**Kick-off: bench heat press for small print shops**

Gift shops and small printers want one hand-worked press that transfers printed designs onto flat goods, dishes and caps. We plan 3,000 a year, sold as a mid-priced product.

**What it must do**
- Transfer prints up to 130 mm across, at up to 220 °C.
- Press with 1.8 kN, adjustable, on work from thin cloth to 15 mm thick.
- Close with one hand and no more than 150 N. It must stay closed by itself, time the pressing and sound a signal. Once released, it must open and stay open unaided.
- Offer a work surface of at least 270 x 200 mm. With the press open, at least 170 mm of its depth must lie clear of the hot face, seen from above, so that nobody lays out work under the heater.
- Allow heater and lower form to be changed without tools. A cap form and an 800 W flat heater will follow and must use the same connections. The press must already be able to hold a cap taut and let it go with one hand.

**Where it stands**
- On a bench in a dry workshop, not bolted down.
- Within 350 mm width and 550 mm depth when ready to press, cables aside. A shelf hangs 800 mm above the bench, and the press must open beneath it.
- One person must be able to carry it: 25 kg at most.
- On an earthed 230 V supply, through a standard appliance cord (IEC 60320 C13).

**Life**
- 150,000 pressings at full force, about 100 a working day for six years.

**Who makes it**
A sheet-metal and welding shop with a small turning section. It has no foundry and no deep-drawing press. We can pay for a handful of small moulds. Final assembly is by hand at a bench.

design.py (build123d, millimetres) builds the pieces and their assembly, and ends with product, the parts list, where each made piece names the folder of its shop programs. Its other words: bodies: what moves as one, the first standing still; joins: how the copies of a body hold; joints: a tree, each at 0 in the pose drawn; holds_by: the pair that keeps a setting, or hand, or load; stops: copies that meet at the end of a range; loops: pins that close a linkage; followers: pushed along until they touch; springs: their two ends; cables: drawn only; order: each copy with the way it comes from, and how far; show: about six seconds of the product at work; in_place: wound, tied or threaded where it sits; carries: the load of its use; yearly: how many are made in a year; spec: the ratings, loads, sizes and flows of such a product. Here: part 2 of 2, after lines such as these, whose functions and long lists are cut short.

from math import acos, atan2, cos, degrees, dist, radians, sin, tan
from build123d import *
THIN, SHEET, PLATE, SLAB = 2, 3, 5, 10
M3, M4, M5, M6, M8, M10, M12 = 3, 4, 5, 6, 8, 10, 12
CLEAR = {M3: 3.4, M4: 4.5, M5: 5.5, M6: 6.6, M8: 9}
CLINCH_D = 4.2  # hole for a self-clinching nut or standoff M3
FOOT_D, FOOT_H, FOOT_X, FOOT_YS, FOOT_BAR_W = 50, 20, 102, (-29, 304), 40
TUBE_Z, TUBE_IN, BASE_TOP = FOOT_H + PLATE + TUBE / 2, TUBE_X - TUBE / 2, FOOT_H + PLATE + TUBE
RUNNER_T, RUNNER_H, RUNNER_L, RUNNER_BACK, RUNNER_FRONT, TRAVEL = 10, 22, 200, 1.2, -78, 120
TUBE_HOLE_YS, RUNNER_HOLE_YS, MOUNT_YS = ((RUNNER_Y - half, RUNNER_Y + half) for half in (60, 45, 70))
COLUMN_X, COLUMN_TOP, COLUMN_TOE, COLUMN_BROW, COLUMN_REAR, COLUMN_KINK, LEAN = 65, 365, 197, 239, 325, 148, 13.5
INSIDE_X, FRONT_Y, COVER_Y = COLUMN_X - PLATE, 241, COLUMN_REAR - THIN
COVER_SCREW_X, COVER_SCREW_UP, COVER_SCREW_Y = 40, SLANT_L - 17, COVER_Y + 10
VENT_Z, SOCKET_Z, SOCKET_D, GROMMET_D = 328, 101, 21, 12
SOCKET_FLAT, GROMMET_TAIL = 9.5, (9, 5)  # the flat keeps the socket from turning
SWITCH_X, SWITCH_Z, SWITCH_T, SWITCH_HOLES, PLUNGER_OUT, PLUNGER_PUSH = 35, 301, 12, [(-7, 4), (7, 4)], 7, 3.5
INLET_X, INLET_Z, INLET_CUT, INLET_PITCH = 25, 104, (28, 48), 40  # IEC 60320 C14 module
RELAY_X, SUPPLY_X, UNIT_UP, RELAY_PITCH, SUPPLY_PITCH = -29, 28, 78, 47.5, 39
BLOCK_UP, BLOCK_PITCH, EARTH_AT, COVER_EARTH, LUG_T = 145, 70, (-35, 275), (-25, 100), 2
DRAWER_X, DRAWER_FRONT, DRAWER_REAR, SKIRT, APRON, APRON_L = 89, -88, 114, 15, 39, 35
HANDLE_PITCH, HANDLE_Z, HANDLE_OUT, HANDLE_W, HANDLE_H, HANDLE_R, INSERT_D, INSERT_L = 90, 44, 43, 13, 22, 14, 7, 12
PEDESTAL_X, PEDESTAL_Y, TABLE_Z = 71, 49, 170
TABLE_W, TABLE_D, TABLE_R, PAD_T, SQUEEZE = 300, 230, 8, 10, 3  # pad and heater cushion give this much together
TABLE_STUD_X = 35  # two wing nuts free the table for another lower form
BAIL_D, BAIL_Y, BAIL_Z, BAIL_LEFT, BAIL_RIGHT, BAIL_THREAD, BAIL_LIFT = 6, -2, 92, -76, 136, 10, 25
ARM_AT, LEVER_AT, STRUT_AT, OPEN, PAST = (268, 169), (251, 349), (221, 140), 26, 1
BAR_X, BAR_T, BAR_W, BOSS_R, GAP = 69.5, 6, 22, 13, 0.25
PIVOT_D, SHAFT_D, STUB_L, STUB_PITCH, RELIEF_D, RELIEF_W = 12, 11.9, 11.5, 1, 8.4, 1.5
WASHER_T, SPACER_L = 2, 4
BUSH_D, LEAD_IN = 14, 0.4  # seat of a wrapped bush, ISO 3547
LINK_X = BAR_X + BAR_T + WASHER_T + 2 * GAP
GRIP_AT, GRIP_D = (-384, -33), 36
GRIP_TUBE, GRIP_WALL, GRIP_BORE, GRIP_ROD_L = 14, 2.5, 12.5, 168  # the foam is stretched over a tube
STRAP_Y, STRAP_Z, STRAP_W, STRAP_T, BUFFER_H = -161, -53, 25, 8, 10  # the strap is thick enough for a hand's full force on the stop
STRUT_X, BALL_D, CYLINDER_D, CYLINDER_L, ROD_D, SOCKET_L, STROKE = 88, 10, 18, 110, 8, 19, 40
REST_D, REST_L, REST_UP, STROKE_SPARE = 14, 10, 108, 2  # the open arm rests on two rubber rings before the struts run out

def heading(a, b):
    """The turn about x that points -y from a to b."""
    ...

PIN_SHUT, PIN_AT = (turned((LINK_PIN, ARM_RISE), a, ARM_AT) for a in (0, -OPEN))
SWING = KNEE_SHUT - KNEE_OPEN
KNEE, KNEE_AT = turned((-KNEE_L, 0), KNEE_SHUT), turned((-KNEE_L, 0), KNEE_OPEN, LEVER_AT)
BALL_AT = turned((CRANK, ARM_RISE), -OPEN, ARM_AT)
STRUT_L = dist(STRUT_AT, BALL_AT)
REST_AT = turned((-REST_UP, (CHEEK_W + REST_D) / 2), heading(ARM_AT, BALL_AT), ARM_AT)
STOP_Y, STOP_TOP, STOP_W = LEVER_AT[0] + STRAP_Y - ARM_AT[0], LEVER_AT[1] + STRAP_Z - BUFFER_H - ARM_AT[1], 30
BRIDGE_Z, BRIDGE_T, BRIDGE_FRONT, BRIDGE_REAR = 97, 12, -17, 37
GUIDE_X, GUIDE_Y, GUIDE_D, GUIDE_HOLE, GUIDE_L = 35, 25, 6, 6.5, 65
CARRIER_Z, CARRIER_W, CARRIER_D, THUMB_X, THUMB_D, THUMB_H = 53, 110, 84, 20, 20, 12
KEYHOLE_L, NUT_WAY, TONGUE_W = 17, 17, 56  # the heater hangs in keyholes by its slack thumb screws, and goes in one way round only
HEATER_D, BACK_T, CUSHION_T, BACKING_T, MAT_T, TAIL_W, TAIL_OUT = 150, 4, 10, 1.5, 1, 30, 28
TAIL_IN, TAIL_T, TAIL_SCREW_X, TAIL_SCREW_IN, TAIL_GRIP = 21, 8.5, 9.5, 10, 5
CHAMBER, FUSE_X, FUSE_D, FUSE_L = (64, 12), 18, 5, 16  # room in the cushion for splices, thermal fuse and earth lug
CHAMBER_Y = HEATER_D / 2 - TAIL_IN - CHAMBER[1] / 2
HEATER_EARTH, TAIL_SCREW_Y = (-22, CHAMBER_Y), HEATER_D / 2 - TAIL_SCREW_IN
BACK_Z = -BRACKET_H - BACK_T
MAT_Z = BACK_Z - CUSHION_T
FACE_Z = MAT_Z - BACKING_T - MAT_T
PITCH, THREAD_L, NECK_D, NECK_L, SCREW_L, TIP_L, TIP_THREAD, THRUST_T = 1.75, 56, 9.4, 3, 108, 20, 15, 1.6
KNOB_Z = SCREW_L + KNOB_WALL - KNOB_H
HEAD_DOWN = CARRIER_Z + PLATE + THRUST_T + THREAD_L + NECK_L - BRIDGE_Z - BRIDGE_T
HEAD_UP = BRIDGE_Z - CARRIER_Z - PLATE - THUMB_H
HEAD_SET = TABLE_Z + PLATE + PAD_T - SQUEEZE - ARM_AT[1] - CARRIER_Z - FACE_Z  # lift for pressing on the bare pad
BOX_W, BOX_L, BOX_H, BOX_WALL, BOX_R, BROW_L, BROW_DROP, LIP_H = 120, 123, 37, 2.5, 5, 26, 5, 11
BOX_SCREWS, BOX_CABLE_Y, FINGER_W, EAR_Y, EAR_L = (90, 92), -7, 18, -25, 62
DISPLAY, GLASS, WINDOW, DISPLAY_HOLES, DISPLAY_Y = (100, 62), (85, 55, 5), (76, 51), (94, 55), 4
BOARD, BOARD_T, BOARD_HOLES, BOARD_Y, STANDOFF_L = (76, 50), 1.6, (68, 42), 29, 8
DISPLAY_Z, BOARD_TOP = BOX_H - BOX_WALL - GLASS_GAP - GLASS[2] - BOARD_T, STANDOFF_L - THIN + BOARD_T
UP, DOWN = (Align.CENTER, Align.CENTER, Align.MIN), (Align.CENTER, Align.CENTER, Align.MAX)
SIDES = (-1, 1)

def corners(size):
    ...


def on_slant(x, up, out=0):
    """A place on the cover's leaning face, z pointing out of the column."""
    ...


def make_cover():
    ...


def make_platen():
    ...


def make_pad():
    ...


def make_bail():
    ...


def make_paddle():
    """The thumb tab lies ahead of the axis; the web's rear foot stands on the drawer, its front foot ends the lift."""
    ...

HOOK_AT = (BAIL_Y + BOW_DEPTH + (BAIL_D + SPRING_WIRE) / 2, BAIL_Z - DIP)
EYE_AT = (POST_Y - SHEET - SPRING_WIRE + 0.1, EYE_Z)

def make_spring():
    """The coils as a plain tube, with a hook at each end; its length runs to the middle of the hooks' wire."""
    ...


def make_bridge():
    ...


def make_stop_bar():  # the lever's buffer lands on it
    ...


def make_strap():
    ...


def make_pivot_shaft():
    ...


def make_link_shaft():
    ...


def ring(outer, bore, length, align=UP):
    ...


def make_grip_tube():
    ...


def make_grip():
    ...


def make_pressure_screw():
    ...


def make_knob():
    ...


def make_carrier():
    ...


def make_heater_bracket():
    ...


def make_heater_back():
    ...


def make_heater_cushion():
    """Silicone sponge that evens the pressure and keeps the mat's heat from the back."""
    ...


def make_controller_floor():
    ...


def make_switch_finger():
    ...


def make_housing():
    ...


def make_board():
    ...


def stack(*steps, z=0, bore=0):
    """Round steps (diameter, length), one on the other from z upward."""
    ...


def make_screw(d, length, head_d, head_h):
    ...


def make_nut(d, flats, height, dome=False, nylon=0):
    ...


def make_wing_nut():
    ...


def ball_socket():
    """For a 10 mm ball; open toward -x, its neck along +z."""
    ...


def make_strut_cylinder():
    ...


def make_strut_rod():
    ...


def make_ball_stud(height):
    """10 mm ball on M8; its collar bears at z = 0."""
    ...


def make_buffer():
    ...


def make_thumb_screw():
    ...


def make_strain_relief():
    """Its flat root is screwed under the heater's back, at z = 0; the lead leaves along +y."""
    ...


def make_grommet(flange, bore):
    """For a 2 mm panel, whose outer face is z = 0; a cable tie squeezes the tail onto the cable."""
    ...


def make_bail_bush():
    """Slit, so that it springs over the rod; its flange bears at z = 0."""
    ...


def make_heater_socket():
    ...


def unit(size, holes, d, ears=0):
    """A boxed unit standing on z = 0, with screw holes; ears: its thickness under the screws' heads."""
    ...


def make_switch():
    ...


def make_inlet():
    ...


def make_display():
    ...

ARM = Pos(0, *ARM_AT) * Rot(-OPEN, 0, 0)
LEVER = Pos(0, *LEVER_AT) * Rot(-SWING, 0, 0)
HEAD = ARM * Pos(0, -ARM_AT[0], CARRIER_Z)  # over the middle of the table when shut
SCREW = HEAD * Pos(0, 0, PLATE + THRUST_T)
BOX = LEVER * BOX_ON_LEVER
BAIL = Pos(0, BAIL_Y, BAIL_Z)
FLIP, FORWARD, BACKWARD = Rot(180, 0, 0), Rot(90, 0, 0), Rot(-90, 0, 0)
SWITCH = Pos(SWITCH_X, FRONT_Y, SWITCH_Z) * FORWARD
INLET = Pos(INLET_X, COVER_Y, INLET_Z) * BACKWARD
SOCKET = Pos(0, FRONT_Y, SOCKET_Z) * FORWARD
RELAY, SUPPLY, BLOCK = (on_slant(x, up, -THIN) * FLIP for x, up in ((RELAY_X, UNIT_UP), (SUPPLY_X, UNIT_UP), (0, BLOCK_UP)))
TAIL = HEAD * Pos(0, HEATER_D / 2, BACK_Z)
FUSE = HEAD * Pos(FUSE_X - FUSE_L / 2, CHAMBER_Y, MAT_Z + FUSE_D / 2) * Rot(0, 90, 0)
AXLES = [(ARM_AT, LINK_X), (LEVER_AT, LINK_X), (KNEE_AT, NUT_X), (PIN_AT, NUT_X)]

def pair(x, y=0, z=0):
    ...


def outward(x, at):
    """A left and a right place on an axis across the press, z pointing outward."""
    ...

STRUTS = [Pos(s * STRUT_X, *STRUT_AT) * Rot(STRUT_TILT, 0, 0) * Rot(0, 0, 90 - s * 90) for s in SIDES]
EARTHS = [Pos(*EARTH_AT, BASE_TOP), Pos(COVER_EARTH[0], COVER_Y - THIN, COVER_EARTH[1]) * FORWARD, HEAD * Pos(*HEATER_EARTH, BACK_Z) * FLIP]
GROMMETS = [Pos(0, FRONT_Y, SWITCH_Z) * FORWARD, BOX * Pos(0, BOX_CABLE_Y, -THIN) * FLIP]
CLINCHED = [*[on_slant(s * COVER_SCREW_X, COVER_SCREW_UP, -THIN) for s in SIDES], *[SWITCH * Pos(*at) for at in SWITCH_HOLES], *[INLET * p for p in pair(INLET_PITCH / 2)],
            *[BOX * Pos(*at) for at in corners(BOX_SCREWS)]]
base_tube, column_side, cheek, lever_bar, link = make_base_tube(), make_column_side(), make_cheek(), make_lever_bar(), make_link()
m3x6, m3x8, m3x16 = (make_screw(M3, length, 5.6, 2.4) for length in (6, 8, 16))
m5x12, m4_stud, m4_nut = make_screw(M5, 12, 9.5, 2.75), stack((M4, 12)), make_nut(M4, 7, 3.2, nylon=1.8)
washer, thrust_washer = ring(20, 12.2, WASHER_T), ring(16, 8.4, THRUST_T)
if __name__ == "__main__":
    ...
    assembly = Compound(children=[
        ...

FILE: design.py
        *[p * FORWARD * ring(INSERT_D, M5, INSERT_L) for p in pair(HANDLE_PITCH / 2, DRAWER_FRONT, HANDLE_Z)],  # Handle insert
        *[p * BACKWARD * m5x12 for p in pair(HANDLE_PITCH / 2, DRAWER_FRONT + SHEET, HANDLE_Z)],  # Handle screw
        Pos(0, 0, TABLE_Z) * make_platen(),  # Platen-1

        *[p * FLIP * stack((M6, 20)) for p in pair(TABLE_STUD_X, 0, TABLE_Z + PLATE)],  # Platen stud
        *[p * FLIP * make_wing_nut() for p in pair(TABLE_STUD_X, 0, TABLE_Z - PLATE)],  # Platen nut
        Pos(0, 0, TABLE_Z + PLATE) * make_pad(),  # Pad-1
        BAIL * make_bail(),  # Bail-1
        *[p * make_bail_bush() for p in outward(PEDESTAL_X, (BAIL_Y, BAIL_Z))],  # Bail bush
        BAIL * Pos(PEDESTAL_X + 1, 0, 0) * Rot(0, 90, 0) * ring(12, BAIL_D - 0.2, 0.8),  # Bail clip-1
        BAIL * make_paddle(),  # Paddle-1
        BAIL * Pos(BAIL_RIGHT - 6.5, 0, 0) * Rot(0, 90, 0) * make_nut(M6, 10, 4.8, True),  # Bail nut-1
        Pos(0, *EYE_AT) * Rot(heading(EYE_AT, HOOK_AT) + 90, 0, 0) * Rot(0, 0, 90) * make_spring(),  # Spring-1
        *[ARM * p * cheek for p in pair(BAR_X + BAR_T / 2)],  # Cheek
        ARM * Pos(0, -ARM_AT[0], BRIDGE_Z) * make_bridge(),  # Bridge-1
        ARM * Pos(0, STOP_Y, STOP_TOP) * make_stop_bar(),  # Stop bar-1
        *[LEVER * p * lever_bar for p in pair(BAR_X + BAR_T / 2)],  # Lever bar
        LEVER * Pos(0, STRAP_Y, STRAP_Z) * make_strap(),  # Strap-1
        LEVER * Pos(0, STRAP_Y, STRAP_Z) * FLIP * make_buffer(),  # Buffer-1
        LEVER * Pos(0, STRAP_Y, STRAP_Z - BUFFER_H / 2) * FLIP * make_screw(M4, 12, 7.6, 2.2),  # Buffer screw-1
        LEVER * outward(BAR_X, GRIP_AT)[0] * FLIP * make_grip_tube(),  # Grip tube-1
        LEVER * outward(BAR_X, GRIP_AT)[0] * FLIP * make_grip(),  # Grip-1
        LEVER * outward(GRIP_ROD_L / 2, GRIP_AT)[0] * stack((M8, GRIP_ROD_L), z=-GRIP_ROD_L),  # Grip rod-1
        *[LEVER * p * make_nut(M8, 13, 6.4, True) for p in outward(BAR_X + BAR_T, GRIP_AT)],  # Grip nut
        *[p * Rot(heading(KNEE_AT, PIN_AT), 0, 0) * link for p in pair(LINK_X + BAR_T / 2, *KNEE_AT)],  # Link
        *[p * ring(BUSH_D + 0.04, PIVOT_D, BAR_T, DOWN) for at, x in AXLES for p in outward(x - WASHER_T - 2 * GAP, at)],  # Bush
        *[outward(0, at)[1] * make_pivot_shaft() for at in (ARM_AT, LEVER_AT)],  # Pivot shaft
        *[outward(0, at)[1] * make_link_shaft() for at in (KNEE_AT, PIN_AT)],  # Link shaft
        *[p * ring(20, 12.2, SPACER_L) for at in (ARM_AT, LEVER_AT) for p in outward(COLUMN_X + GAP, at)],  # Spacer
        *[p * washer for at in (KNEE_AT, PIN_AT) for p in outward(LINK_X - WASHER_T - GAP, at)],  # Link washer
        *[p * washer for at, x in AXLES for p in outward(x - WASHER_T - GAP, at)],  # Washer
        *[p * make_nut(M10, 16, 8, True) for at, x in AXLES for p in outward(x, at)],  # Dome nut
        *[p * ring(REST_D, 6.2, REST_L) for p in outward(COLUMN_X, REST_AT)],  # Arm rest
        *[p * make_screw(M6, 16, 10.5, 3.3) for p in outward(COLUMN_X + REST_L, REST_AT)],  # Rest screw
        *[p * make_strut_rod() for p in STRUTS],  # Strut rod
        *[p * make_strut_cylinder() for p in STRUTS],  # Strut cylinder
        *[p * Pos(0, 0, STRUT_L) * FLIP * ball_socket() for p in STRUTS],  # Strut socket
        *[p * make_ball_stud(STRUT_X - COLUMN_X) for p in outward(COLUMN_X, STRUT_AT)],  # Column ball stud
        *[p * make_ball_stud(STRUT_X - BAR_X - BAR_T) for p in outward(BAR_X + BAR_T, BALL_AT)],  # Arm ball stud
        *[p * FLIP * make_nut(M8, 13, 6.8) for p in outward(INSIDE_X, STRUT_AT) + outward(BAR_X, BALL_AT)],  # Stud nut
        SCREW * make_pressure_screw(),  # Pressure screw-1
        SCREW * Pos(0, 0, KNOB_Z) * make_knob(),  # Knob-1
        *[HEAD * Pos(0, 0, z) * thrust_washer for z in (PLATE, -THRUST_T - GAP)],  # Thrust washer
        HEAD * Pos(0, 0, -THRUST_T - GAP) * FLIP * make_nut(M8, 13, 6.8, nylon=2.4),  # Lock nut-1
        HEAD * make_carrier(),  # Carrier-1
        *[HEAD * p * stack((M5, 9.5), (GUIDE_D, GUIDE_L), (10, 4.5), z=-9.5) for p in pair(GUIDE_X, GUIDE_Y, PLATE)],  # Guide pin
        *[HEAD * p * FLIP * make_nut(M5, 8, 4.7) for p in pair(GUIDE_X, GUIDE_Y)],  # Guide nut
        *[HEAD * p * make_thumb_screw() for p in pair(THUMB_X, 0, PLATE)],  # Thumb screw
        HEAD * make_heater_bracket(),  # Heater bracket-1
        HEAD * Pos(0, 0, BACK_Z) * make_heater_back(),  # Heater back-1
        HEAD * Pos(0, 0, MAT_Z) * make_heater_cushion(),  # Heater cushion-1
        *[HEAD * p * FLIP * m3x8 for p in pair(TAIL_SCREW_X, TAIL_SCREW_Y, BACK_Z - TAIL_GRIP)],  # Heater screw
        HEAD * stack((HEATER_D, BACKING_T), z=FACE_Z + MAT_T),  # Mat backing-1
        HEAD * stack((HEATER_D, MAT_T), z=FACE_Z),  # Heating mat-1
        TAIL * make_strain_relief(),  # Strain relief-1
        FUSE * stack((FUSE_D, FUSE_L)),  # Thermal fuse-1
        *[p * ring(9, 4.3, LUG_T) for p in EARTHS],  # Earth lug
        *[p * Pos(0, 0, -t) * m4_stud for p, t in zip(EARTHS, (SHEET, THIN))],  # Earth stud
        *[p * Pos(0, 0, LUG_T) * m4_nut for p in EARTHS[:2]],  # Earth nut
        EARTHS[2] * Pos(0, 0, LUG_T) * make_screw(M4, 6, 7.6, 2.2),  # Earth screw-1
        BOX * make_controller_floor(),  # Controller floor-1
        BOX * Pos(SWITCH_X, 0, 0) * make_switch_finger(),  # Switch finger-1
        BOX * make_housing(),  # Housing-1

        *[BOX * Pos(x, y, BOX_WALL) * m3x8 for x, y in corners(BOX_SCREWS)],  # Housing screw
        BOX * Pos(0, DISPLAY_Y, DISPLAY_Z) * make_display(),  # Display-1
        *[BOX * Pos(x, y + DISPLAY_Y, DISPLAY_Z) * FLIP * make_screw(2.2, 6.5, 4.2, 1.8) for x, y in corners(DISPLAY_HOLES)],  # Display screw
        *[BOX * Pos(x, y + BOARD_Y, -THIN) * ring(CLINCH_D, M3, STANDOFF_L) for x, y in corners(BOARD_HOLES)],  # Standoff
        BOX * Pos(0, BOARD_Y, BOARD_TOP - BOARD_T) * make_board(),  # Board-1
        *[BOX * Pos(x, y + BOARD_Y, BOARD_TOP) * m3x6 for x, y in corners(BOARD_HOLES)],  # Board screw
        GROMMETS[0] * make_grommet(22, 7.2),  # Front grommet-1
        GROMMETS[1] * make_grommet(16, 4.2),  # Grommet-1
        *[p * Pos(0, 0, -THIN - 1.5) * ring(GROMMET_TAIL[0] + 2.4, GROMMET_TAIL[0], 3.6, DOWN) for p in GROMMETS],  # Cable tie
        SWITCH * make_switch(),  # Timer switch-1
        SWITCH * stack((7, 2), (5, 2 + PLUNGER_OUT), z=SWITCH_T - 4),  # Switch plunger-1
        *[SWITCH * Pos(x, y, SWITCH_T) * m3x16 for x, y in SWITCH_HOLES],  # Switch screw

        SOCKET * make_heater_socket(),  # Heater socket-1
        SOCKET * Pos(0, 0, -THIN) * FLIP * make_nut(SOCKET_D - 0.2, 26, 4),  # Socket nut-1
        SOCKET * (stack((26, 16), (22, 20), (25, 18), z=3) - stack((20, 10), z=3)),  # Heater plug-1
        Pos() * make_cover(),  # Cover-1
        *[p * m3x6 for p in pair(COVER_SCREW_X, COVER_SCREW_Y, BASE_TOP + THIN) + [on_slant(s * COVER_SCREW_X, COVER_SCREW_UP) for s in SIDES]],  # Cover screw
        *[p * Pos(0, 0, -THIN) * FLIP * stack((CLINCH_D, 0.9), (6.3, 1.5), z=-0.9, bore=M3) for p in CLINCHED],  # Clinch nut
        INLET * make_inlet(),  # Mains inlet-1
        *[INLET * p * m3x8 for p in pair(INLET_PITCH / 2, 0, 3)],  # Inlet screw
        RELAY * unit((45, 58, 24), [(0, s * RELAY_PITCH / 2) for s in SIDES], CLEAR[M4], 5),  # Relay-1
        *[RELAY * Pos(0, s * RELAY_PITCH / 2, -THIN) * m4_stud for s in SIDES],  # Relay stud
        *[RELAY * Pos(0, s * RELAY_PITCH / 2, 5) * m4_nut for s in SIDES],  # Relay nut
        SUPPLY * unit((51, 62, 28), [(0, s * SUPPLY_PITCH / 2) for s in SIDES], M3),  # Power supply-1
        *[on_slant(SUPPLY_X, UNIT_UP + s * SUPPLY_PITCH / 2) * m3x6 for s in SIDES],  # Supply screw
        BLOCK * unit((80, 17, 13), [(s * BLOCK_PITCH / 2, 0) for s in SIDES], CLEAR[M3], 13),  # Terminal block-1
        *[BLOCK * p * stack((M3, 20)) for p in pair(BLOCK_PITCH / 2, 0, -THIN)],  # Block stud
        *[BLOCK * p * make_nut(M3, 5.5, 2.4, nylon=1.6) for p in pair(BLOCK_PITCH / 2, 0, 13)],  # Block nut
    ])


# ---------------------------------------------------------------- product

def copies(name, count=2):
    return [f"{name}-{i + 1}" for i in range(count)]


def ones(*names):
    return [f"{name}-1" for name in names]


def spot(place, x=0, y=0, z=0):
    return list((place * Pos(x, y, z)).position)


def way(place, x=0, y=0, z=1):
    return list((place * Pos(x, y, z)).position - place.position)


def made(finish, material, *names, **words):
    return {name: {"folder": name.lower().replace(" ", "_"), "material": material, "finish": finish, **words} for name in names}


def bought(name, finish, material, grams, **words):
    return {"bought": name, "finish": finish, "material": material, "grams": grams, **words}


def thread(male, d, pitch, start, end):
    return {"male": male, "d": d, "pitch": pitch, "from": list(start), "to": list(end)}


def put(pieces, side=None, travel=30):
    return {"put": pieces.split(", ") if isinstance(pieces, str) else pieces, **({"from": side, "travel": travel} if side else {})}


def from_both_sides(name, first=1, travel=30):
    return [put(f"{name}-{first + i}", [s, 0, 0], travel) for i, s in enumerate(SIDES)]


def hinge(name, on, moves, at, **words):
    return {"name": name, "type": "hinge", "on": on, "moves": moves, "at": [0, *at], "axis": [1, 0, 0], **words}


def wire(colour, *through, d=2.2):
    return {"d": d, "finish": f"{colour} plastic", "through": [["frame", *point] if len(point) == 2 else list(point) for point in through]}


def leaves(place, x, y, z):
    return [spot(place, x, y, z), way(place)]


def enters(place, x, y, z):
    return [spot(place, x, y, z), way(place, z=-1)]


def core(x):
    """A core of the heater's lead, on its way through the strain relief."""
    return [["head", spot(TAIL, across, y, -TAIL_T / 2), way(HEAD, y=-1, z=0)] for across, y in ((x / 2, TAIL_OUT), (x, -TAIL_IN))]


def mat(x):
    return ["head", *enters(HEAD, x, CHAMBER_Y - 3, MAT_Z)]


WHITE, BLUE, ZINC = "#ecebea paint", "#a9c0e4 paint", "zinc steel"
S235, S355, STEEL = "mild steel S235", "structural steel S355", "steel C45"
ABOVE, BELOW, FRONT, BEHIND, LEFT, RIGHT = [0, 0, 1], [0, 0, -1], [0, -1, 0], [0, 1, 0], [-1, 0, 0], [1, 0, 0]
HEAD_TOP, HEAD_UNDER, HEAD_REAR, BOX_TOP, BOX_UNDER = way(HEAD), way(HEAD, z=-1), way(HEAD, y=1, z=0), way(BOX), way(BOX, z=-1)
COVER_IN, COVER_OUT, LEVER_TOP, LEVER_UNDER = way(RELAY), way(RELAY, z=-1), way(LEVER), way(LEVER, z=-1)
STRUT, RUNNER = "gas spring 8/18, stroke 40, 200 N, oil-damped at full extension, with 10 mm ball sockets and studs M8", "ball-bearing drawer runner 22 x 200, with a 15 N hold-in detent"
LIMIT_SWITCH, BALL_STUD = "plunger switch 12 V 1 A, travel 7, makes at 1.5", [thread(True, M8, 1.25, (0, 0, 0), (0, 0, -13))]
MAT = "silicone heating mat 150, 230 V 250 W, PTFE cloth face, with sleeved NTC sensor"
COUPLING = (20, 1, (0, 0, 3), (0, 0, 13))
TURNS, FORCE = 360 / PITCH, 2000
PINS, LUG, COVER_LUG = INLET * FLIP, spot(EARTHS[0], 0, -4, 1), spot(EARTHS[1], 4, 0, 1)
BUSHES, CLINCH_NUTS = copies("Bush", 8), copies("Clinch nut", 10)
TERMINALS, RISING = SOCKET * FLIP, [0, -0.4, 1]

product = {
    "name": "Clamshell heat press",
    "yearly": 3000,
    "pieces": {
        **made(WHITE, S235, "Ballast", "Deck", "Column front", "Cover", "Drawer", "Runner bracket", "Upright", "Table plate", "Spring post", "Paddle"),
        **made(WHITE, S355, "Base tube", "Foot bar", "Column side"),
        **made(WHITE, S355, "Bail", threads=[thread(True, M6, 1, (BAIL_RIGHT, 0, 0), (BAIL_RIGHT - BAIL_THREAD, 0, 0))]),
        **made(BLUE, S355, "Cheek", "Lever bar", "Strap", "Link", "Carrier"),
        **made(BLUE, S235, "Stop bar", "Controller floor", "Switch finger", "Heater bracket", "Heater back"),
        **made(ZINC, S235, "Rail", "Grip tube"),
        **made(ZINC, STEEL, "Pivot shaft", "Link shaft"),
        **made("blackened steel", STEEL, "Pressure screw", threads=[thread(True, M12, PITCH, (0, 0, 0), (0, 0, THREAD_L)), thread(True, M8, 1.25, (0, 0, -TIP_L), (0, 0, TIP_THREAD - TIP_L))]),
        **made(BLUE, S355, "Bridge", threads=[thread(False, M12, PITCH, (0, 0, 0), (0, 0, BRIDGE_T))]),
        **made("aluminium", "aluminium 5052-H32", "Platen"),
        **made("#b4c4e0 rubber", "silicone", "Heater cushion"),  # extra firm silicone sponge, which gives a tenth
        **made("#c5daec rubber", "silicone", "Pad"),  # firm silicone sponge, which gives a fifth under the round heater
        **made("black rubber", "foam", "Grip"),
        **made("#0c0c0c plastic", "bakelite", "Handle"),
        **made("#2e2e30 plastic", "PA6-GF30", "Knob"),
        **made("#a9c0e4 plastic", "ABS V0", "Housing"),
        **made("blackened steel", "spring steel", "Spring"),
        **made("green plastic", "FR4", "Board"),
        "Tube plug": bought("ribbed square tube plug 30 x 30, for a 3 mm wall", "white plastic", "LDPE", 4),
        "Foot": bought("rubber foot 50 with stud M6", "black rubber", "rubber", 45, threads=[thread(True, M6, 1, (0, 0, FOOT_H), (0, 0, FOOT_H + PLATE + 6))]),
        "Runner track": bought(RUNNER, ZINC, "steel", 70),
        "Runner slide": bought(RUNNER, ZINC, "steel", 60, threads=[thread(False, M4, 0.7, (5, y, 0), (RUNNER_T, y, 0)) for y in RUNNER_HOLE_YS]),
        "Glide tape": bought("self-adhesive nylon drawer glide tape 16 x 1", "white plastic", "PA6", 3),
        "Drawer mount": bought("anti-vibration grommet 9, 40 Shore A, with steel sleeve for M4", "black rubber", "rubber", 2),
        "Mount washer": bought("large washer ISO 7093 M4", ZINC, "steel", 0.8),
        "Bail bush": bought("slit nylon bearing 6 x 9 x 3, flanged", "white plastic", "PA6", 0.2, flexible=True),
        "Bail clip": bought("toothed push-on clip for a 6 mm rod", ZINC, "spring steel", 0.4, flexible=True),
        "Bush": bought("PTFE-lined wrapped bush 12 x 14 x 6", "bronze", "bronze", 2),
        "Arm rest": bought("rubber stop ring 14 x 10, 90 Shore A, with steel bush", "black rubber", "rubber", 3),
        "Handle insert": bought("knurled moulded-in insert M5 x 12", "brass", "brass", 2, threads=[thread(False, M5, 0.8, (0, 0, 0), (0, 0, INSERT_L))]),
        "Buffer": bought("rubber buffer 18 x 10, 80 Shore A, with steel bush", "black rubber", "rubber", 5),
        "Spacer": bought("nylon spacer 12.2 x 20 x 4", "black plastic", "PA6", 1),
        **dict.fromkeys(("Washer", "Link washer"), bought("nylon washer 12.2 x 20 x 2", "black plastic", "PA6", 0.5)),
        "Strut cylinder": bought(STRUT, "black paint", "steel", 70),
        "Strut rod": bought(STRUT, "chrome", "steel", 45),
        "Strut socket": bought(STRUT, "chrome", "steel", 15),
        "Column ball stud": bought(STRUT, ZINC, "steel", 22, threads=BALL_STUD),
        "Arm ball stud": bought(STRUT, ZINC, "steel", 14, threads=BALL_STUD),
        "Guide pin": bought("shoulder screw 6 x 65, M5", "chrome", "steel", 19, threads=[thread(True, M5, 0.8, (0, 0, 0), (0, 0, -9.5))]),
        "Thumb screw": bought("thumb screw M5 x 16 with knurled thermoset head 20", "black plastic", "steel", 8, threads=[thread(True, M5, 0.8, (0, 0, 0), (0, 0, -16))]),
        "Heating mat": bought(MAT, "#e4e2e2 rubber", "silicone", 25),  # wire and sensor are vulcanised between this layer and the backing
        "Mat backing": bought(MAT, "#b0483c rubber", "silicone", 35),
        "Thermal fuse": bought("thermal fuse 280 C, 250 V 10 A, in a glass-fibre sleeve", "white plastic", "steel", 2),
        "Strain relief": bought("silicone strain relief with two screw bushes, moulded on a 7 mm lead", "black rubber", "silicone", 10),
        "Earth lug": bought("ring terminal M4 with toothed washer", "brass", "brass", 1),
        "Display": bought("3.5 inch serial touch display module 5 V 0.7 W", "black plastic", "glass", 60),
        "Grommet": bought("rubber strain-relief grommet 12, with tail", "black rubber", "rubber", 1),
        "Cable tie": bought("cable tie 3.6 x 100", "black plastic", "PA6", 0.3),
        "Front grommet": bought("rubber strain-relief grommet 12, with tail and wide flange", "black rubber", "rubber", 2),
        "Timer switch": bought(LIMIT_SWITCH, "black plastic", "PBT-GF30", 7),
        "Switch plunger": bought(LIMIT_SWITCH, "black plastic", "PBT-GF30", 0.3),
        "Heater socket": bought("round panel socket 21, 5 poles, 250 V 10 A", "black plastic", "PA6-GF30 V0", 15,
                                threads=[thread(True, SOCKET_D - 0.2, 1, (0, 0, 0), (0, 0, -10)), thread(True, *COUPLING)]),
        "Socket nut": bought("nut of the round panel socket 21", "black plastic", "PA6-GF30", 2, threads=[thread(False, SOCKET_D - 0.2, 1, (0, 0, 0), (0, 0, 4))]),
        "Heater plug": bought("round cable plug 21, 5 poles, 250 V 10 A, with cord grip", "#3d6aa8 plastic", "PA6-GF30 V0", 25, threads=[thread(False, *COUPLING)]),
        "Mains inlet": bought("IEC 60320 C14 inlet with mains switch and fuse 5 A, 250 V", "black plastic", "PA6 V0", 35),  # takes a stock earthed cord, which is left out
        "Relay": bought("solid-state relay 250 V 10 A, input 3 to 32 V", "#d8d8d2 plastic", "PBT-GF30 V0", 90),
        "Power supply": bought("enclosed power supply 230 V to 12 V 15 W", "aluminium", "aluminium", 120, threads=[thread(False, M3, 0.5, (0, s * SUPPLY_PITCH / 2, 0), (0, s * SUPPLY_PITCH / 2, 6)) for s in SIDES]),
        "Terminal block": bought("terminal block, 8 ways, 250 V", "green plastic", "PA6 V0", 25),
        **{name: {"bought": size} for name, size in {
            "Foot nut": "DIN1587 M6", "Bail nut": "DIN1587 M6", "Grip nut": "DIN1587 M8", "Dome nut": "DIN1587 M10x1", "Stud nut": "ISO4032 M8", "Grip rod": f"ROD M8x{GRIP_ROD_L}",
            "Thrust washer": "ISO7089 M8", "Standoff": "STANDOFF M3x8", "Rail screw": "ISO10642 M3x8", "Ballast screw": "ISO10642 M6x20", "Platen stud": "STUD M6x20", "Platen nut": "DIN315 M6",
            "Clinch nut": "CLINCH M3", "Earth stud": "STUD M4x12", "Relay stud": "STUD M4x12", "Block stud": "STUD M3x20",
            "Guide nut": "ISO4032 M5", "Earth nut": "ISO10511 M4", "Relay nut": "ISO10511 M4", "Block nut": "ISO10511 M3", "Mount nut": "ISO10511 M4",
            "Track screw": "ISO7380 M3x5", "Drawer screw": "ISO7380 M4x8", "Cover screw": "ISO7045 M3x6",
            "Earth screw": "ISO7380 M4x6", "Buffer screw": "ISO7380 M4x12", "Handle screw": "ISO7380 M5x12", "Heater screw": "ISO7045 M3x8",
            "Board screw": "ISO7045 M3x6", "Inlet screw": "ISO7045 M3x8", "Supply screw": "ISO7045 M3x6", "Switch screw": "ISO7045 M3x16",
            "Housing screw": "ISO7045 M3x8", "Display screw": "TAPPING 2.2x6.5"}.items()},
        "Lock nut": {"bought": "ISO7040 M8", "finish": "blackened steel"},
        "Mount stud": {"bought": "STUD M4x20", "finish": WHITE},  # coated with the drawer, its thread masked
        "Rest screw": {"bought": "ISO7380 M6x16", "finish": "blackened steel"},
    },
    "bodies": {
        "frame": [],
        "drawer": ones("Drawer", "Table plate", "Spring post", "Handle", "Platen", "Pad")
        + [c for name in ("Upright", "Runner slide", "Runner bracket", "Glide tape", "Handle insert", "Handle screw", "Platen stud", "Platen nut", "Bail bush") for c in copies(name)]
        + [c for name in ("Drawer screw", "Mount stud", "Drawer mount", "Mount washer", "Mount nut") for c in copies(name, 4)],
        "hold-down": ones("Bail", "Paddle", "Bail clip", "Bail nut"),
        "arm": copies("Cheek") + BUSHES[:2] + copies("Arm ball stud") + copies("Stud nut", 4)[2:] + ones("Bridge", "Stop bar")
        + ["Link shaft-2", "Link washer-3", "Link washer-4", "Washer-7", "Washer-8", "Dome nut-7", "Dome nut-8"],
        "lever": copies("Lever bar") + BUSHES[2:4] + CLINCH_NUTS[6:] + copies("Grip nut") + copies("Link washer") + ["Washer-5", "Washer-6", "Dome nut-5", "Dome nut-6", "Grommet-1", "Cable tie-2"]
        + ones("Link shaft", "Strap", "Buffer", "Buffer screw", "Grip tube", "Grip", "Grip rod", "Controller floor", "Switch finger", "Housing", "Display", "Board")
        + [c for name in ("Housing screw", "Display screw", "Standoff", "Board screw") for c in copies(name, 4)],
        "screw": ones("Pressure screw", "Knob", "Lock nut"),
        "head": ones("Carrier", "Heater bracket", "Heater back", "Heater cushion", "Heating mat", "Mat backing", "Thermal fuse", "Strain relief") + copies("Thrust washer")
        + copies("Guide pin") + copies("Guide nut") + copies("Thumb screw") + copies("Heater screw") + ["Earth lug-3", "Earth screw-1"],
        "plunger": ones("Switch plunger"),
        **{f"link {i}": [f"Link-{i}", *BUSHES[3 + i::2]] for i in (1, 2)},
        **{f"rod {i}": [f"Strut rod-{i}"] for i in (1, 2)},
        **{f"cylinder {i}": [f"Strut cylinder-{i}", f"Strut socket-{i}"] for i in (1, 2)},
    },
    "joins": [
        # MIG seams
        *[[tube, other, "weld"] for tube in copies("Base tube") for other in copies("Foot bar") + ones("Deck")],
        *[[f"Column side-{i}", other, "weld"] for i in (1, 2) for other in (f"Base tube-{i}", "Column front-1")],
        *[["Drawer-1", other, "weld"] for other in ones("Spring post") + copies("Upright")],
        *[["Table plate-1", upright, "weld"] for upright in copies("Upright")],
        *[[cheek, other, "weld"] for cheek in copies("Cheek") for other in ones("Bridge", "Stop bar")],
        *[[bar, other, "weld"] for bar in copies("Lever bar") for other in ones("Strap", "Controller floor")],
        ["Switch finger-1", "Controller floor-1", "weld"], ["Paddle-1", "Bail-1", "weld"], ["Heater bracket-1", "Heater back-1", "weld"],
        *[[plug, f"Base tube-{i % 2 + 1}", "press"] for i, plug in enumerate(copies("Tube plug", 4))],
        ["Grip-1", "Grip tube-1", "press"],  # a foam sleeve, blown on with air and held by its stretch
        *[[tie, grommet, "tie"] for tie, grommet in zip(copies("Cable tie"), ones("Front grommet", "Grommet"))],
        *[[bush, seat, "press"] for bush, seat in zip(BUSHES, copies("Cheek") + copies("Lever bar") + 2 * copies("Link"))],
        *[[tape, "Drawer-1", "glue"] for tape in copies("Glide tape")], ["Bail clip-1", "Bail-1", "clamp"],
        # self-clinching parts, whose knurls and undercuts are drawn as plain shanks
        *[[standoff, "Controller floor-1", "press"] for standoff in copies("Standoff", 4)],
        *[[nut, sheet, "press"] for nut, sheet in zip(CLINCH_NUTS, 4 * ["Column front-1"] + 2 * ["Cover-1"] + 4 * ["Controller floor-1"])],
        *[[stud, "Drawer-1", "press"] for stud in copies("Mount stud", 4)], *[[stud, "Platen-1", "press"] for stud in copies("Platen stud")],
        *[[stud, "Cover-1", "press"] for stud in ["Earth stud-2", *copies("Relay stud"), *copies("Block stud")]], ["Earth stud-1", "Deck-1", "press"],
        *[["Handle-1", insert, "overmould"] for insert in copies("Handle insert")],
        ["Knob-1", "Pressure screw-1", "overmould"],
        # silicone glue for 300 C, cured 24 h under light pressure
        ["Pad-1", "Platen-1", "glue"], ["Heater cushion-1", "Heater back-1", "glue"],  # neutral-cure (alkoxy) RTV silicone; silane primer on the degreased metal
        ["Mat backing-1", "Heater cushion-1", "glue"], ["Thermal fuse-1", "Mat backing-1", "glue"],  # neutral-cure (alkoxy) RTV silicone; faces wiped with alcohol, then silicone primer
        # thread locker
        *[[nut, (copies("Pivot shaft") + copies("Link shaft"))[i // 2], "glue"] for i, nut in enumerate(copies("Dome nut", 8))],
        *[[nut, stud, "glue"] for nut, stud in zip(copies("Stud nut", 4), copies("Column ball stud") + copies("Arm ball stud"))],
        *[[nut, "Grip rod-1", "glue"] for nut in copies("Grip nut")], ["Bail nut-1", "Bail-1", "glue"], ["Buffer screw-1", "Strap-1", "glue"],
        *[[screw, side, "glue"] for screw, side in zip(copies("Rest screw"), copies("Column side"))],
        *[[screw, "Foot bar-1", "glue"] for screw in copies("Ballast screw")],
    ],
    "joints": [
        # The head is wound up before the lever can shut on the bare pad.
        # The struts' gas holds the lever open, the toggle past centre holds it shut
        hinge("lever", "frame", "lever", LEVER_AT, range=[0, SWING], after={"pressure": HEAD_SET * TURNS}, holds_by=["Strut cylinder-1", "Strut rod-1"]),
        hinge("arm", "frame", "arm", ARM_AT),
        *[hinge(f"knee {i}", "lever", f"link {i}", KNEE_AT) for i in (1, 2)],
        *[hinge(f"ball {i}", "frame", f"rod {i}", STRUT_AT) for i in (1, 2)],  # both ends of a strut are ball joints
        *[{"name": f"strut {i + 1}", "type": "slide", "on": f"rod {i + 1}", "moves": f"cylinder {i + 1}", "at": spot(p), "axis": way(p), "range": [STROKE_SPARE - STROKE, STROKE_SPARE]} for i, p in enumerate(STRUTS)],
        {"name": "pressure", "type": "screw", "on": "arm", "moves": "screw", "at": spot(SCREW), "axis": HEAD_TOP, "pitch": PITCH, "range": [-HEAD_DOWN * TURNS, HEAD_UP * TURNS]},
        {"name": "head", "type": "slide", "on": "arm", "moves": "head", "at": spot(HEAD), "axis": HEAD_TOP},
        {"name": "drawer", "type": "slide", "on": "frame", "moves": "drawer", "at": [0, 0, TUBE_Z], "axis": FRONT, "range": [0, TRAVEL], "holds_by": ["Runner slide-1", "Runner track-1"]},  # the detent holds at home only
        hinge("hold-down", "drawer", "hold-down", (BAIL_Y, BAIL_Z), range=[0, BAIL_LIFT]),
        {"name": "timer", "type": "slide", "on": "frame", "moves": "plunger", "at": spot(SWITCH), "axis": BEHIND, "range": [0, PLUNGER_OUT]},
    ],

    "loops": [{"between": [body, "arm"], "at": [s * x, *at], "axis": RIGHT} for i, s in enumerate(SIDES)
              for body, x, at in ((f"link {i + 1}", LINK_X, PIN_AT), (f"cylinder {i + 1}", STRUT_X, BALL_AT))]
    + [{"between": ["screw", "head"], "at": spot(HEAD, z=PLATE / 2), "axis": HEAD_TOP}],
    "followers": [{"joint": "timer", "between": ["Switch plunger-1", "Switch finger-1"], "toward": -1}],
    "stops": [
        {"joint": "lever", "at": 0, "between": ["Cheek-1", "Arm rest-1"]},
        {"joint": "lever", "at": SWING, "between": ["Buffer-1", "Stop bar-1"]},
        {"joint": "pressure", "at": -HEAD_DOWN * TURNS, "between": ["Pressure screw-1", "Bridge-1"]},
        {"joint": "pressure", "at": HEAD_UP * TURNS, "between": ["Thumb screw-1", "Bridge-1"]},
        *[{"joint": "drawer", "at": at, "between": ["Runner slide-1", "Runner track-1"]} for at in (0, TRAVEL)],
        {"joint": "hold-down", "at": 0, "between": ["Paddle-1", "Drawer-1"]},
        {"joint": "hold-down", "at": BAIL_LIFT, "between": ["Paddle-1", "Drawer-1"]},
    ],
    "springs": [{"copy": "Spring-1", "from": ["drawer", [0, *EYE_AT]], "to": ["hold-down", [0, *HOOK_AT]]}],

    "cables": [
        # heater lead: live, neutral, earth and the sensor's sleeved pair; its cores are crimped to the mat's tails inside the cushion
        {"d": 7, "finish": "black rubber", "through": [["head", spot(TAIL, 0, TAIL_OUT, -TAIL_T / 2), HEAD_REAR], ["frame", [12, 126, 195], BELOW], ["frame", [6, 132, 108], [0, 0.6, -1]], ["frame", *enters(SOCKET, 0, 0, 57)]]},
        wire("green", *core(-4), ["head", spot(EARTHS[2], 4, 0, 1), LEFT], d=1.8),
        wire("brown", *core(4), ["head", *leaves(FUSE, 0, 0, 0)], d=1.8),
        wire("brown", ["head", *leaves(FUSE, 0, 0, FUSE_L)], mat(FUSE_X + FUSE_L / 2 + 3), d=1.8),
        wire("blue", *core(1.5), mat(3), d=1.8),
        wire("white", *core(-1.5), mat(-8), d=1.8),
        # mains, behind the inlet's fuse and switch; cover, frame and heater each have their own earth wire
        wire("brown", [spot(PINS, -8, 14, 28), RISING], [spot(RELAY, -15, -29, 18), ABOVE]),
        wire("brown", [spot(RELAY, 15, -29, 18), BELOW], enters(TERMINALS, -5, 2, 16)),
        wire("blue", leaves(PINS, 8, 14, 28), enters(TERMINALS, 5, 2, 16)),
        *[wire(colour, [spot(PINS, x, 20, 28), RISING], [spot(SUPPLY, x, -31, 18), ABOVE]) for colour, x in (("brown", -8), ("green", 0), ("blue", 8))],
        wire("green", leaves(PINS, 0, -10, 28), [LUG, BELOW]),
        wire("green", leaves(PINS, 0, -10, 28), [COVER_LUG, [-1, 1, 0]]),
        wire("green", [LUG, ABOVE], enters(TERMINALS, 0, -5, 16)),
        # 12 V, relay input, sensor and timer switch meet on the terminal block; each pair is drawn as one cable
        wire("red", [spot(SUPPLY, 0, 31, 18), ABOVE], [spot(BLOCK, 24, -8.5, 7), ABOVE], d=3),
        wire("green", [spot(SUPPLY, 12, 31, 18), ABOVE], [spot(SUPPLY, 0, 0, 34), BELOW], [COVER_LUG, BELOW]),  # the 12 V minus is earthed, so a fault to the sensor blows the fuse
        wire("yellow", [spot(RELAY, 15, 29, 18), ABOVE], [spot(BLOCK, -16, -8.5, 7), ABOVE], d=3),
        wire("white", leaves(TERMINALS, 0, 5, 16), [[-2, 292, 160], ABOVE], [spot(BLOCK, -2, -8.5, 7), ABOVE], d=3),
        wire("black", [spot(SWITCH, -19, 0, 5), LEFT], [[2, FRONT_Y - 3, SWITCH_Z], BEHIND], [[2, FRONT_Y + 9, SWITCH_Z], BEHIND], enters(BLOCK, 8, 4, 13), d=3),
        # eight high-flex cores to the controller, in a free loop of 160 in front of the column, and four to the display
        wire("grey", leaves(BLOCK, -8, 4, 13), [[-1.5, FRONT_Y + 9, SWITCH_Z], FRONT], [[-1.5, FRONT_Y - 3, SWITCH_Z], FRONT], [[-8, 181, 325], ABOVE],
             ["lever", *leaves(BOX, 0, BOX_CABLE_Y, -THIN - 3)], ["lever", *leaves(BOX, 0, BOX_CABLE_Y, 7)], ["lever", *enters(BOX, 0, BOARD_Y - 19, BOARD_TOP)], d=4),
        wire("grey", ["lever", *leaves(BOX, -31, BOARD_Y, BOARD_TOP)], ["lever", *leaves(BOX, -40, DISPLAY_Y, DISPLAY_Z)], d=3),
    ],
    "order": [
        # Each weldment is reamed and coated before anything is screwed to it, and cables go in with the units that they join
        # frame
        {"group": "deck", "steps": [put("Deck-1"), put("Earth stud-1", BELOW)]},
        put(copies("Foot bar")), put(copies("Base tube"), ABOVE), put("@deck", ABOVE, 40), put(copies("Column side"), ABOVE),
        {"group": "front", "steps": [put("Column front-1"), put(CLINCH_NUTS[:2], COVER_IN, 5), put(CLINCH_NUTS[2:4], BEHIND, 5)]},
        put("@front", FRONT, 90), *from_both_sides("Arm rest"), *from_both_sides("Rest screw"),
        put(copies("Tube plug"), FRONT), put(copies("Tube plug", 4)[2:], BEHIND), put(copies("Foot", 4), BELOW), put(copies("Foot nut", 4), ABOVE),
        put(copies("Rail"), ABOVE), put(copies("Rail screw", 4), ABOVE),
        *[{"group": f"runner {i + 1}", "steps": [put(f"Runner track-{i + 1}, Runner slide-{i + 1}"), put(f"Runner bracket-{i + 1}", [-s, 0, 0]),
                                                 put(copies("Drawer screw", 4)[2 * i:2 * i + 2], [-s, 0, 0]), put(copies("Drawer mount", 4)[i::2], ABOVE)]} for i, s in enumerate(SIDES)],
        put("@runner 1", FRONT, 210), put("@runner 2", FRONT, 210),
        put(copies("Track screw"), RIGHT), put(copies("Track screw", 4)[2:], LEFT),
        # drawer and table
        {"group": "handle", "steps": [put(copies("Handle insert")), put("Handle-1", FRONT)]},
        {"group": "pedestal", "steps": [put(copies("Upright")), put("Table plate-1", ABOVE)]},
        {"group": "hold-down", "steps": [put("Bail-1"), put("Paddle-1", LEFT), put("Bail bush-1", FRONT)]},
        {"group": "drawer", "steps": [put("Drawer-1"), put(copies("Mount stud", 4), ABOVE), put("Spring post-1", ABOVE), put("@pedestal", ABOVE, 40),
                                      put(copies("Glide tape"), BELOW, 45), put("@handle", FRONT), put(copies("Handle screw"), BEHIND, 15),
                                      {"put": ["@hold-down"], "path": [[-SHEET - 1, 0, 0], [0, 140, 0]]}, put("Bail bush-2", RIGHT, 70),
                                      put("Bail clip-1", RIGHT, 70), put("Bail nut-1", RIGHT), put("Spring-1", ABOVE)]},
        put("@drawer", ABOVE, 50), put(copies("Mount washer", 4), BELOW, 50), put(copies("Mount nut", 4), BELOW, 50),
        put("Ballast-1", BELOW), put(copies("Ballast screw"), BELOW),  # it covers the mounts' nuts
        {"group": "table", "steps": [put("Platen-1"), put(copies("Platen stud"), ABOVE), put("Pad-1", ABOVE)]},
        put("@table", ABOVE), *[{"put": [nut], "path": [[0, 0, -20], [0, -130, 0]]} for nut in copies("Platen nut")],
        # electrics in the column
        put("Heater socket-1", FRONT), put("Socket nut-1", BEHIND, 20), put("Earth lug-1", ABOVE), put("Earth nut-1", ABOVE),
        put("Front grommet-1", FRONT), {"put": ["Cable tie-1"], "in_place": "tied"},
        put("Timer switch-1, Switch plunger-1", FRONT), put(copies("Switch screw"), FRONT),
        # arm and head
        {"group": "heater", "steps": [put("Heater back-1"), put("Heater bracket-1", HEAD_TOP), put("Strain relief-1", HEAD_UNDER), put(copies("Heater screw"), HEAD_UNDER),
                                      put("Earth lug-3", HEAD_UNDER), put("Earth screw-1", HEAD_UNDER), put("Heater cushion-1", HEAD_UNDER),
                                      {"group": "mat", "steps": [put("Heating mat-1, Mat backing-1"), put("Thermal fuse-1", HEAD_TOP)]},
                                      put("@mat", HEAD_UNDER), put(copies("Thumb screw"), HEAD_TOP)]},
        {"group": "screw", "steps": [put("Pressure screw-1"), put("Knob-1", HEAD_TOP, 40)]},
        {"group": "arm", "steps": [put("Bridge-1"), put("Stop bar-1", HEAD_TOP), *from_both_sides("Cheek"), *from_both_sides("Bush"),
                                   put("@screw", HEAD_TOP, 75), put("Thrust washer-1", HEAD_UNDER), put("Carrier-1", HEAD_UNDER),
                                   put("Thrust washer-2", HEAD_UNDER), put("Lock nut-1", HEAD_UNDER), put(copies("Guide pin"), HEAD_TOP, 75), put(copies("Guide nut"), HEAD_UNDER)]},
        put("@arm", [0, -1, 0.5], 150), put(copies("Spacer"), BEHIND, 60), put("Pivot shaft-1", LEFT, 180),
        # lever and controller
        {"group": "housing", "steps": [put("Housing-1"), put("Display-1", BOX_UNDER, 40), put(copies("Display screw", 4), BOX_UNDER, 40)]},
        {"group": "lever", "steps": [put("Controller floor-1"), put("Switch finger-1", BOX_UNDER), put("Strap-1", LEVER_TOP), *from_both_sides("Lever bar"), *from_both_sides("Bush", 3),
                                     put(copies("Standoff", 4) + CLINCH_NUTS[6:], BOX_UNDER), put("Grommet-1", BOX_UNDER), {"put": ["Cable tie-2"], "in_place": "tied"},
                                     put("Board-1", BOX_TOP), put(copies("Board screw", 4), BOX_TOP),
                                     put("@housing", BOX_TOP, 40), put(copies("Housing screw", 4), BOX_TOP, 50), put("Buffer-1", LEVER_UNDER), put("Buffer screw-1", LEVER_UNDER),
                                     {"group": "grip", "steps": [put("Grip tube-1"), put("Grip-1", LEFT, 145)]}, put("@grip", ABOVE, 40),
                                     put("Grip rod-1", LEFT, 170), *from_both_sides("Grip nut")]},
        put("@lever", ABOVE, 80), put(copies("Spacer", 4)[2:], BEHIND, 60), put("Pivot shaft-2", LEFT, 180), put(copies("Link shaft"), LEFT, 190),
        *from_both_sides("Link washer"), *from_both_sides("Link washer", 3),
        *[{"group": f"link-{i + 1}", "steps": [put(f"Link-{i + 1}"), put(BUSHES[4 + i::2], [s, 0, 0])]} for i, s in enumerate(SIDES)], *from_both_sides("@link"),
        *[step for name in ("Washer", "Dome nut") for first in (1, 3, 5, 7) for step in from_both_sides(name, first)],
        # the ball studs are fitted first and the struts' sockets snapped on
        *[put([f"{piece}-{i + 1}" for piece in ("Strut rod", "Strut cylinder", "Strut socket", "Column ball stud", "Arm ball stud")], [s, 0, 0]) for i, s in enumerate(SIDES)],
        *[{"put": [nut], "path": [[-12 * SIDES[i % 2], 0, 0], [0, -30, 0], [0, 0, 213 - (STRUT_AT, BALL_AT)[i // 2][1]], [0, -330, 0]]} for i, nut in enumerate(copies("Stud nut", 4))],
        # cover and heater
        {"group": "cover", "steps": [put("Cover-1"), put(CLINCH_NUTS[4:6], FRONT), put("Earth stud-2", BEHIND), put(copies("Relay stud") + copies("Block stud"), COVER_OUT),
                                     put("Mains inlet-1", BEHIND), put(copies("Inlet screw"), BEHIND), put("Relay-1, Power supply-1, Terminal block-1", COVER_IN),
                                     put(copies("Relay nut") + copies("Block nut"), COVER_IN), put(copies("Supply screw"), COVER_OUT), put("Earth lug-2", FRONT), put("Earth nut-2", FRONT)]},
        put("@cover", BEHIND, 90), put(copies("Cover screw"), ABOVE), put(copies("Cover screw", 4)[2:], COVER_OUT),
        {"put": ["@heater"], "path": [way(HEAD, y=-KEYHOLE_L, z=0), way(HEAD, z=-25), way(HEAD, y=-120, z=0)]},
        {"put": ["Heater plug-1"], "path": [[0, -50, 0], [-170, 0, 0]]},  # pushed in, then its coupling ring is screwed up
    ],
    "show": [
        {"move": {"pressure": HEAD_SET * TURNS, "drawer": TRAVEL, "hold-down": BAIL_LIFT}, "seconds": 1.5}, {"move": {"drawer": 0, "hold-down": 0}, "seconds": 1},
        {"move": {"lever": SWING}, "seconds": 1.5}, {"move": {"lever": SWING}, "seconds": 0.7}, {"move": {"lever": 0}, "seconds": 1.3},
    ],
    "carries": [{"on": ["Pad-1"], "newtons": 50}],  # the work and a hand on the table; the pressing force stays inside the frame
    "spec": {
        "volts": 230, "watts": 250,  # with this heater; fuse, relay and socket also carry the 800 W flat one
        "hot": {"Heating mat-1": 250}, "size": [TABLE_W, 480, None],
        "work": [{"drive": "lever", "by": "arm", "out": "arm", "travel": OPEN}],
        "loads": [{"on": "Pad-1", "newtons": FORCE, "way": BELOW, "at": [0, 0, TABLE_Z + PLATE + PAD_T]},
                  {"on": "Heater cushion-1", "newtons": FORCE, "way": HEAD_TOP, "at": spot(HEAD, z=MAT_Z)}, {"joint": "lever", "newtons": 150}],
    },
}
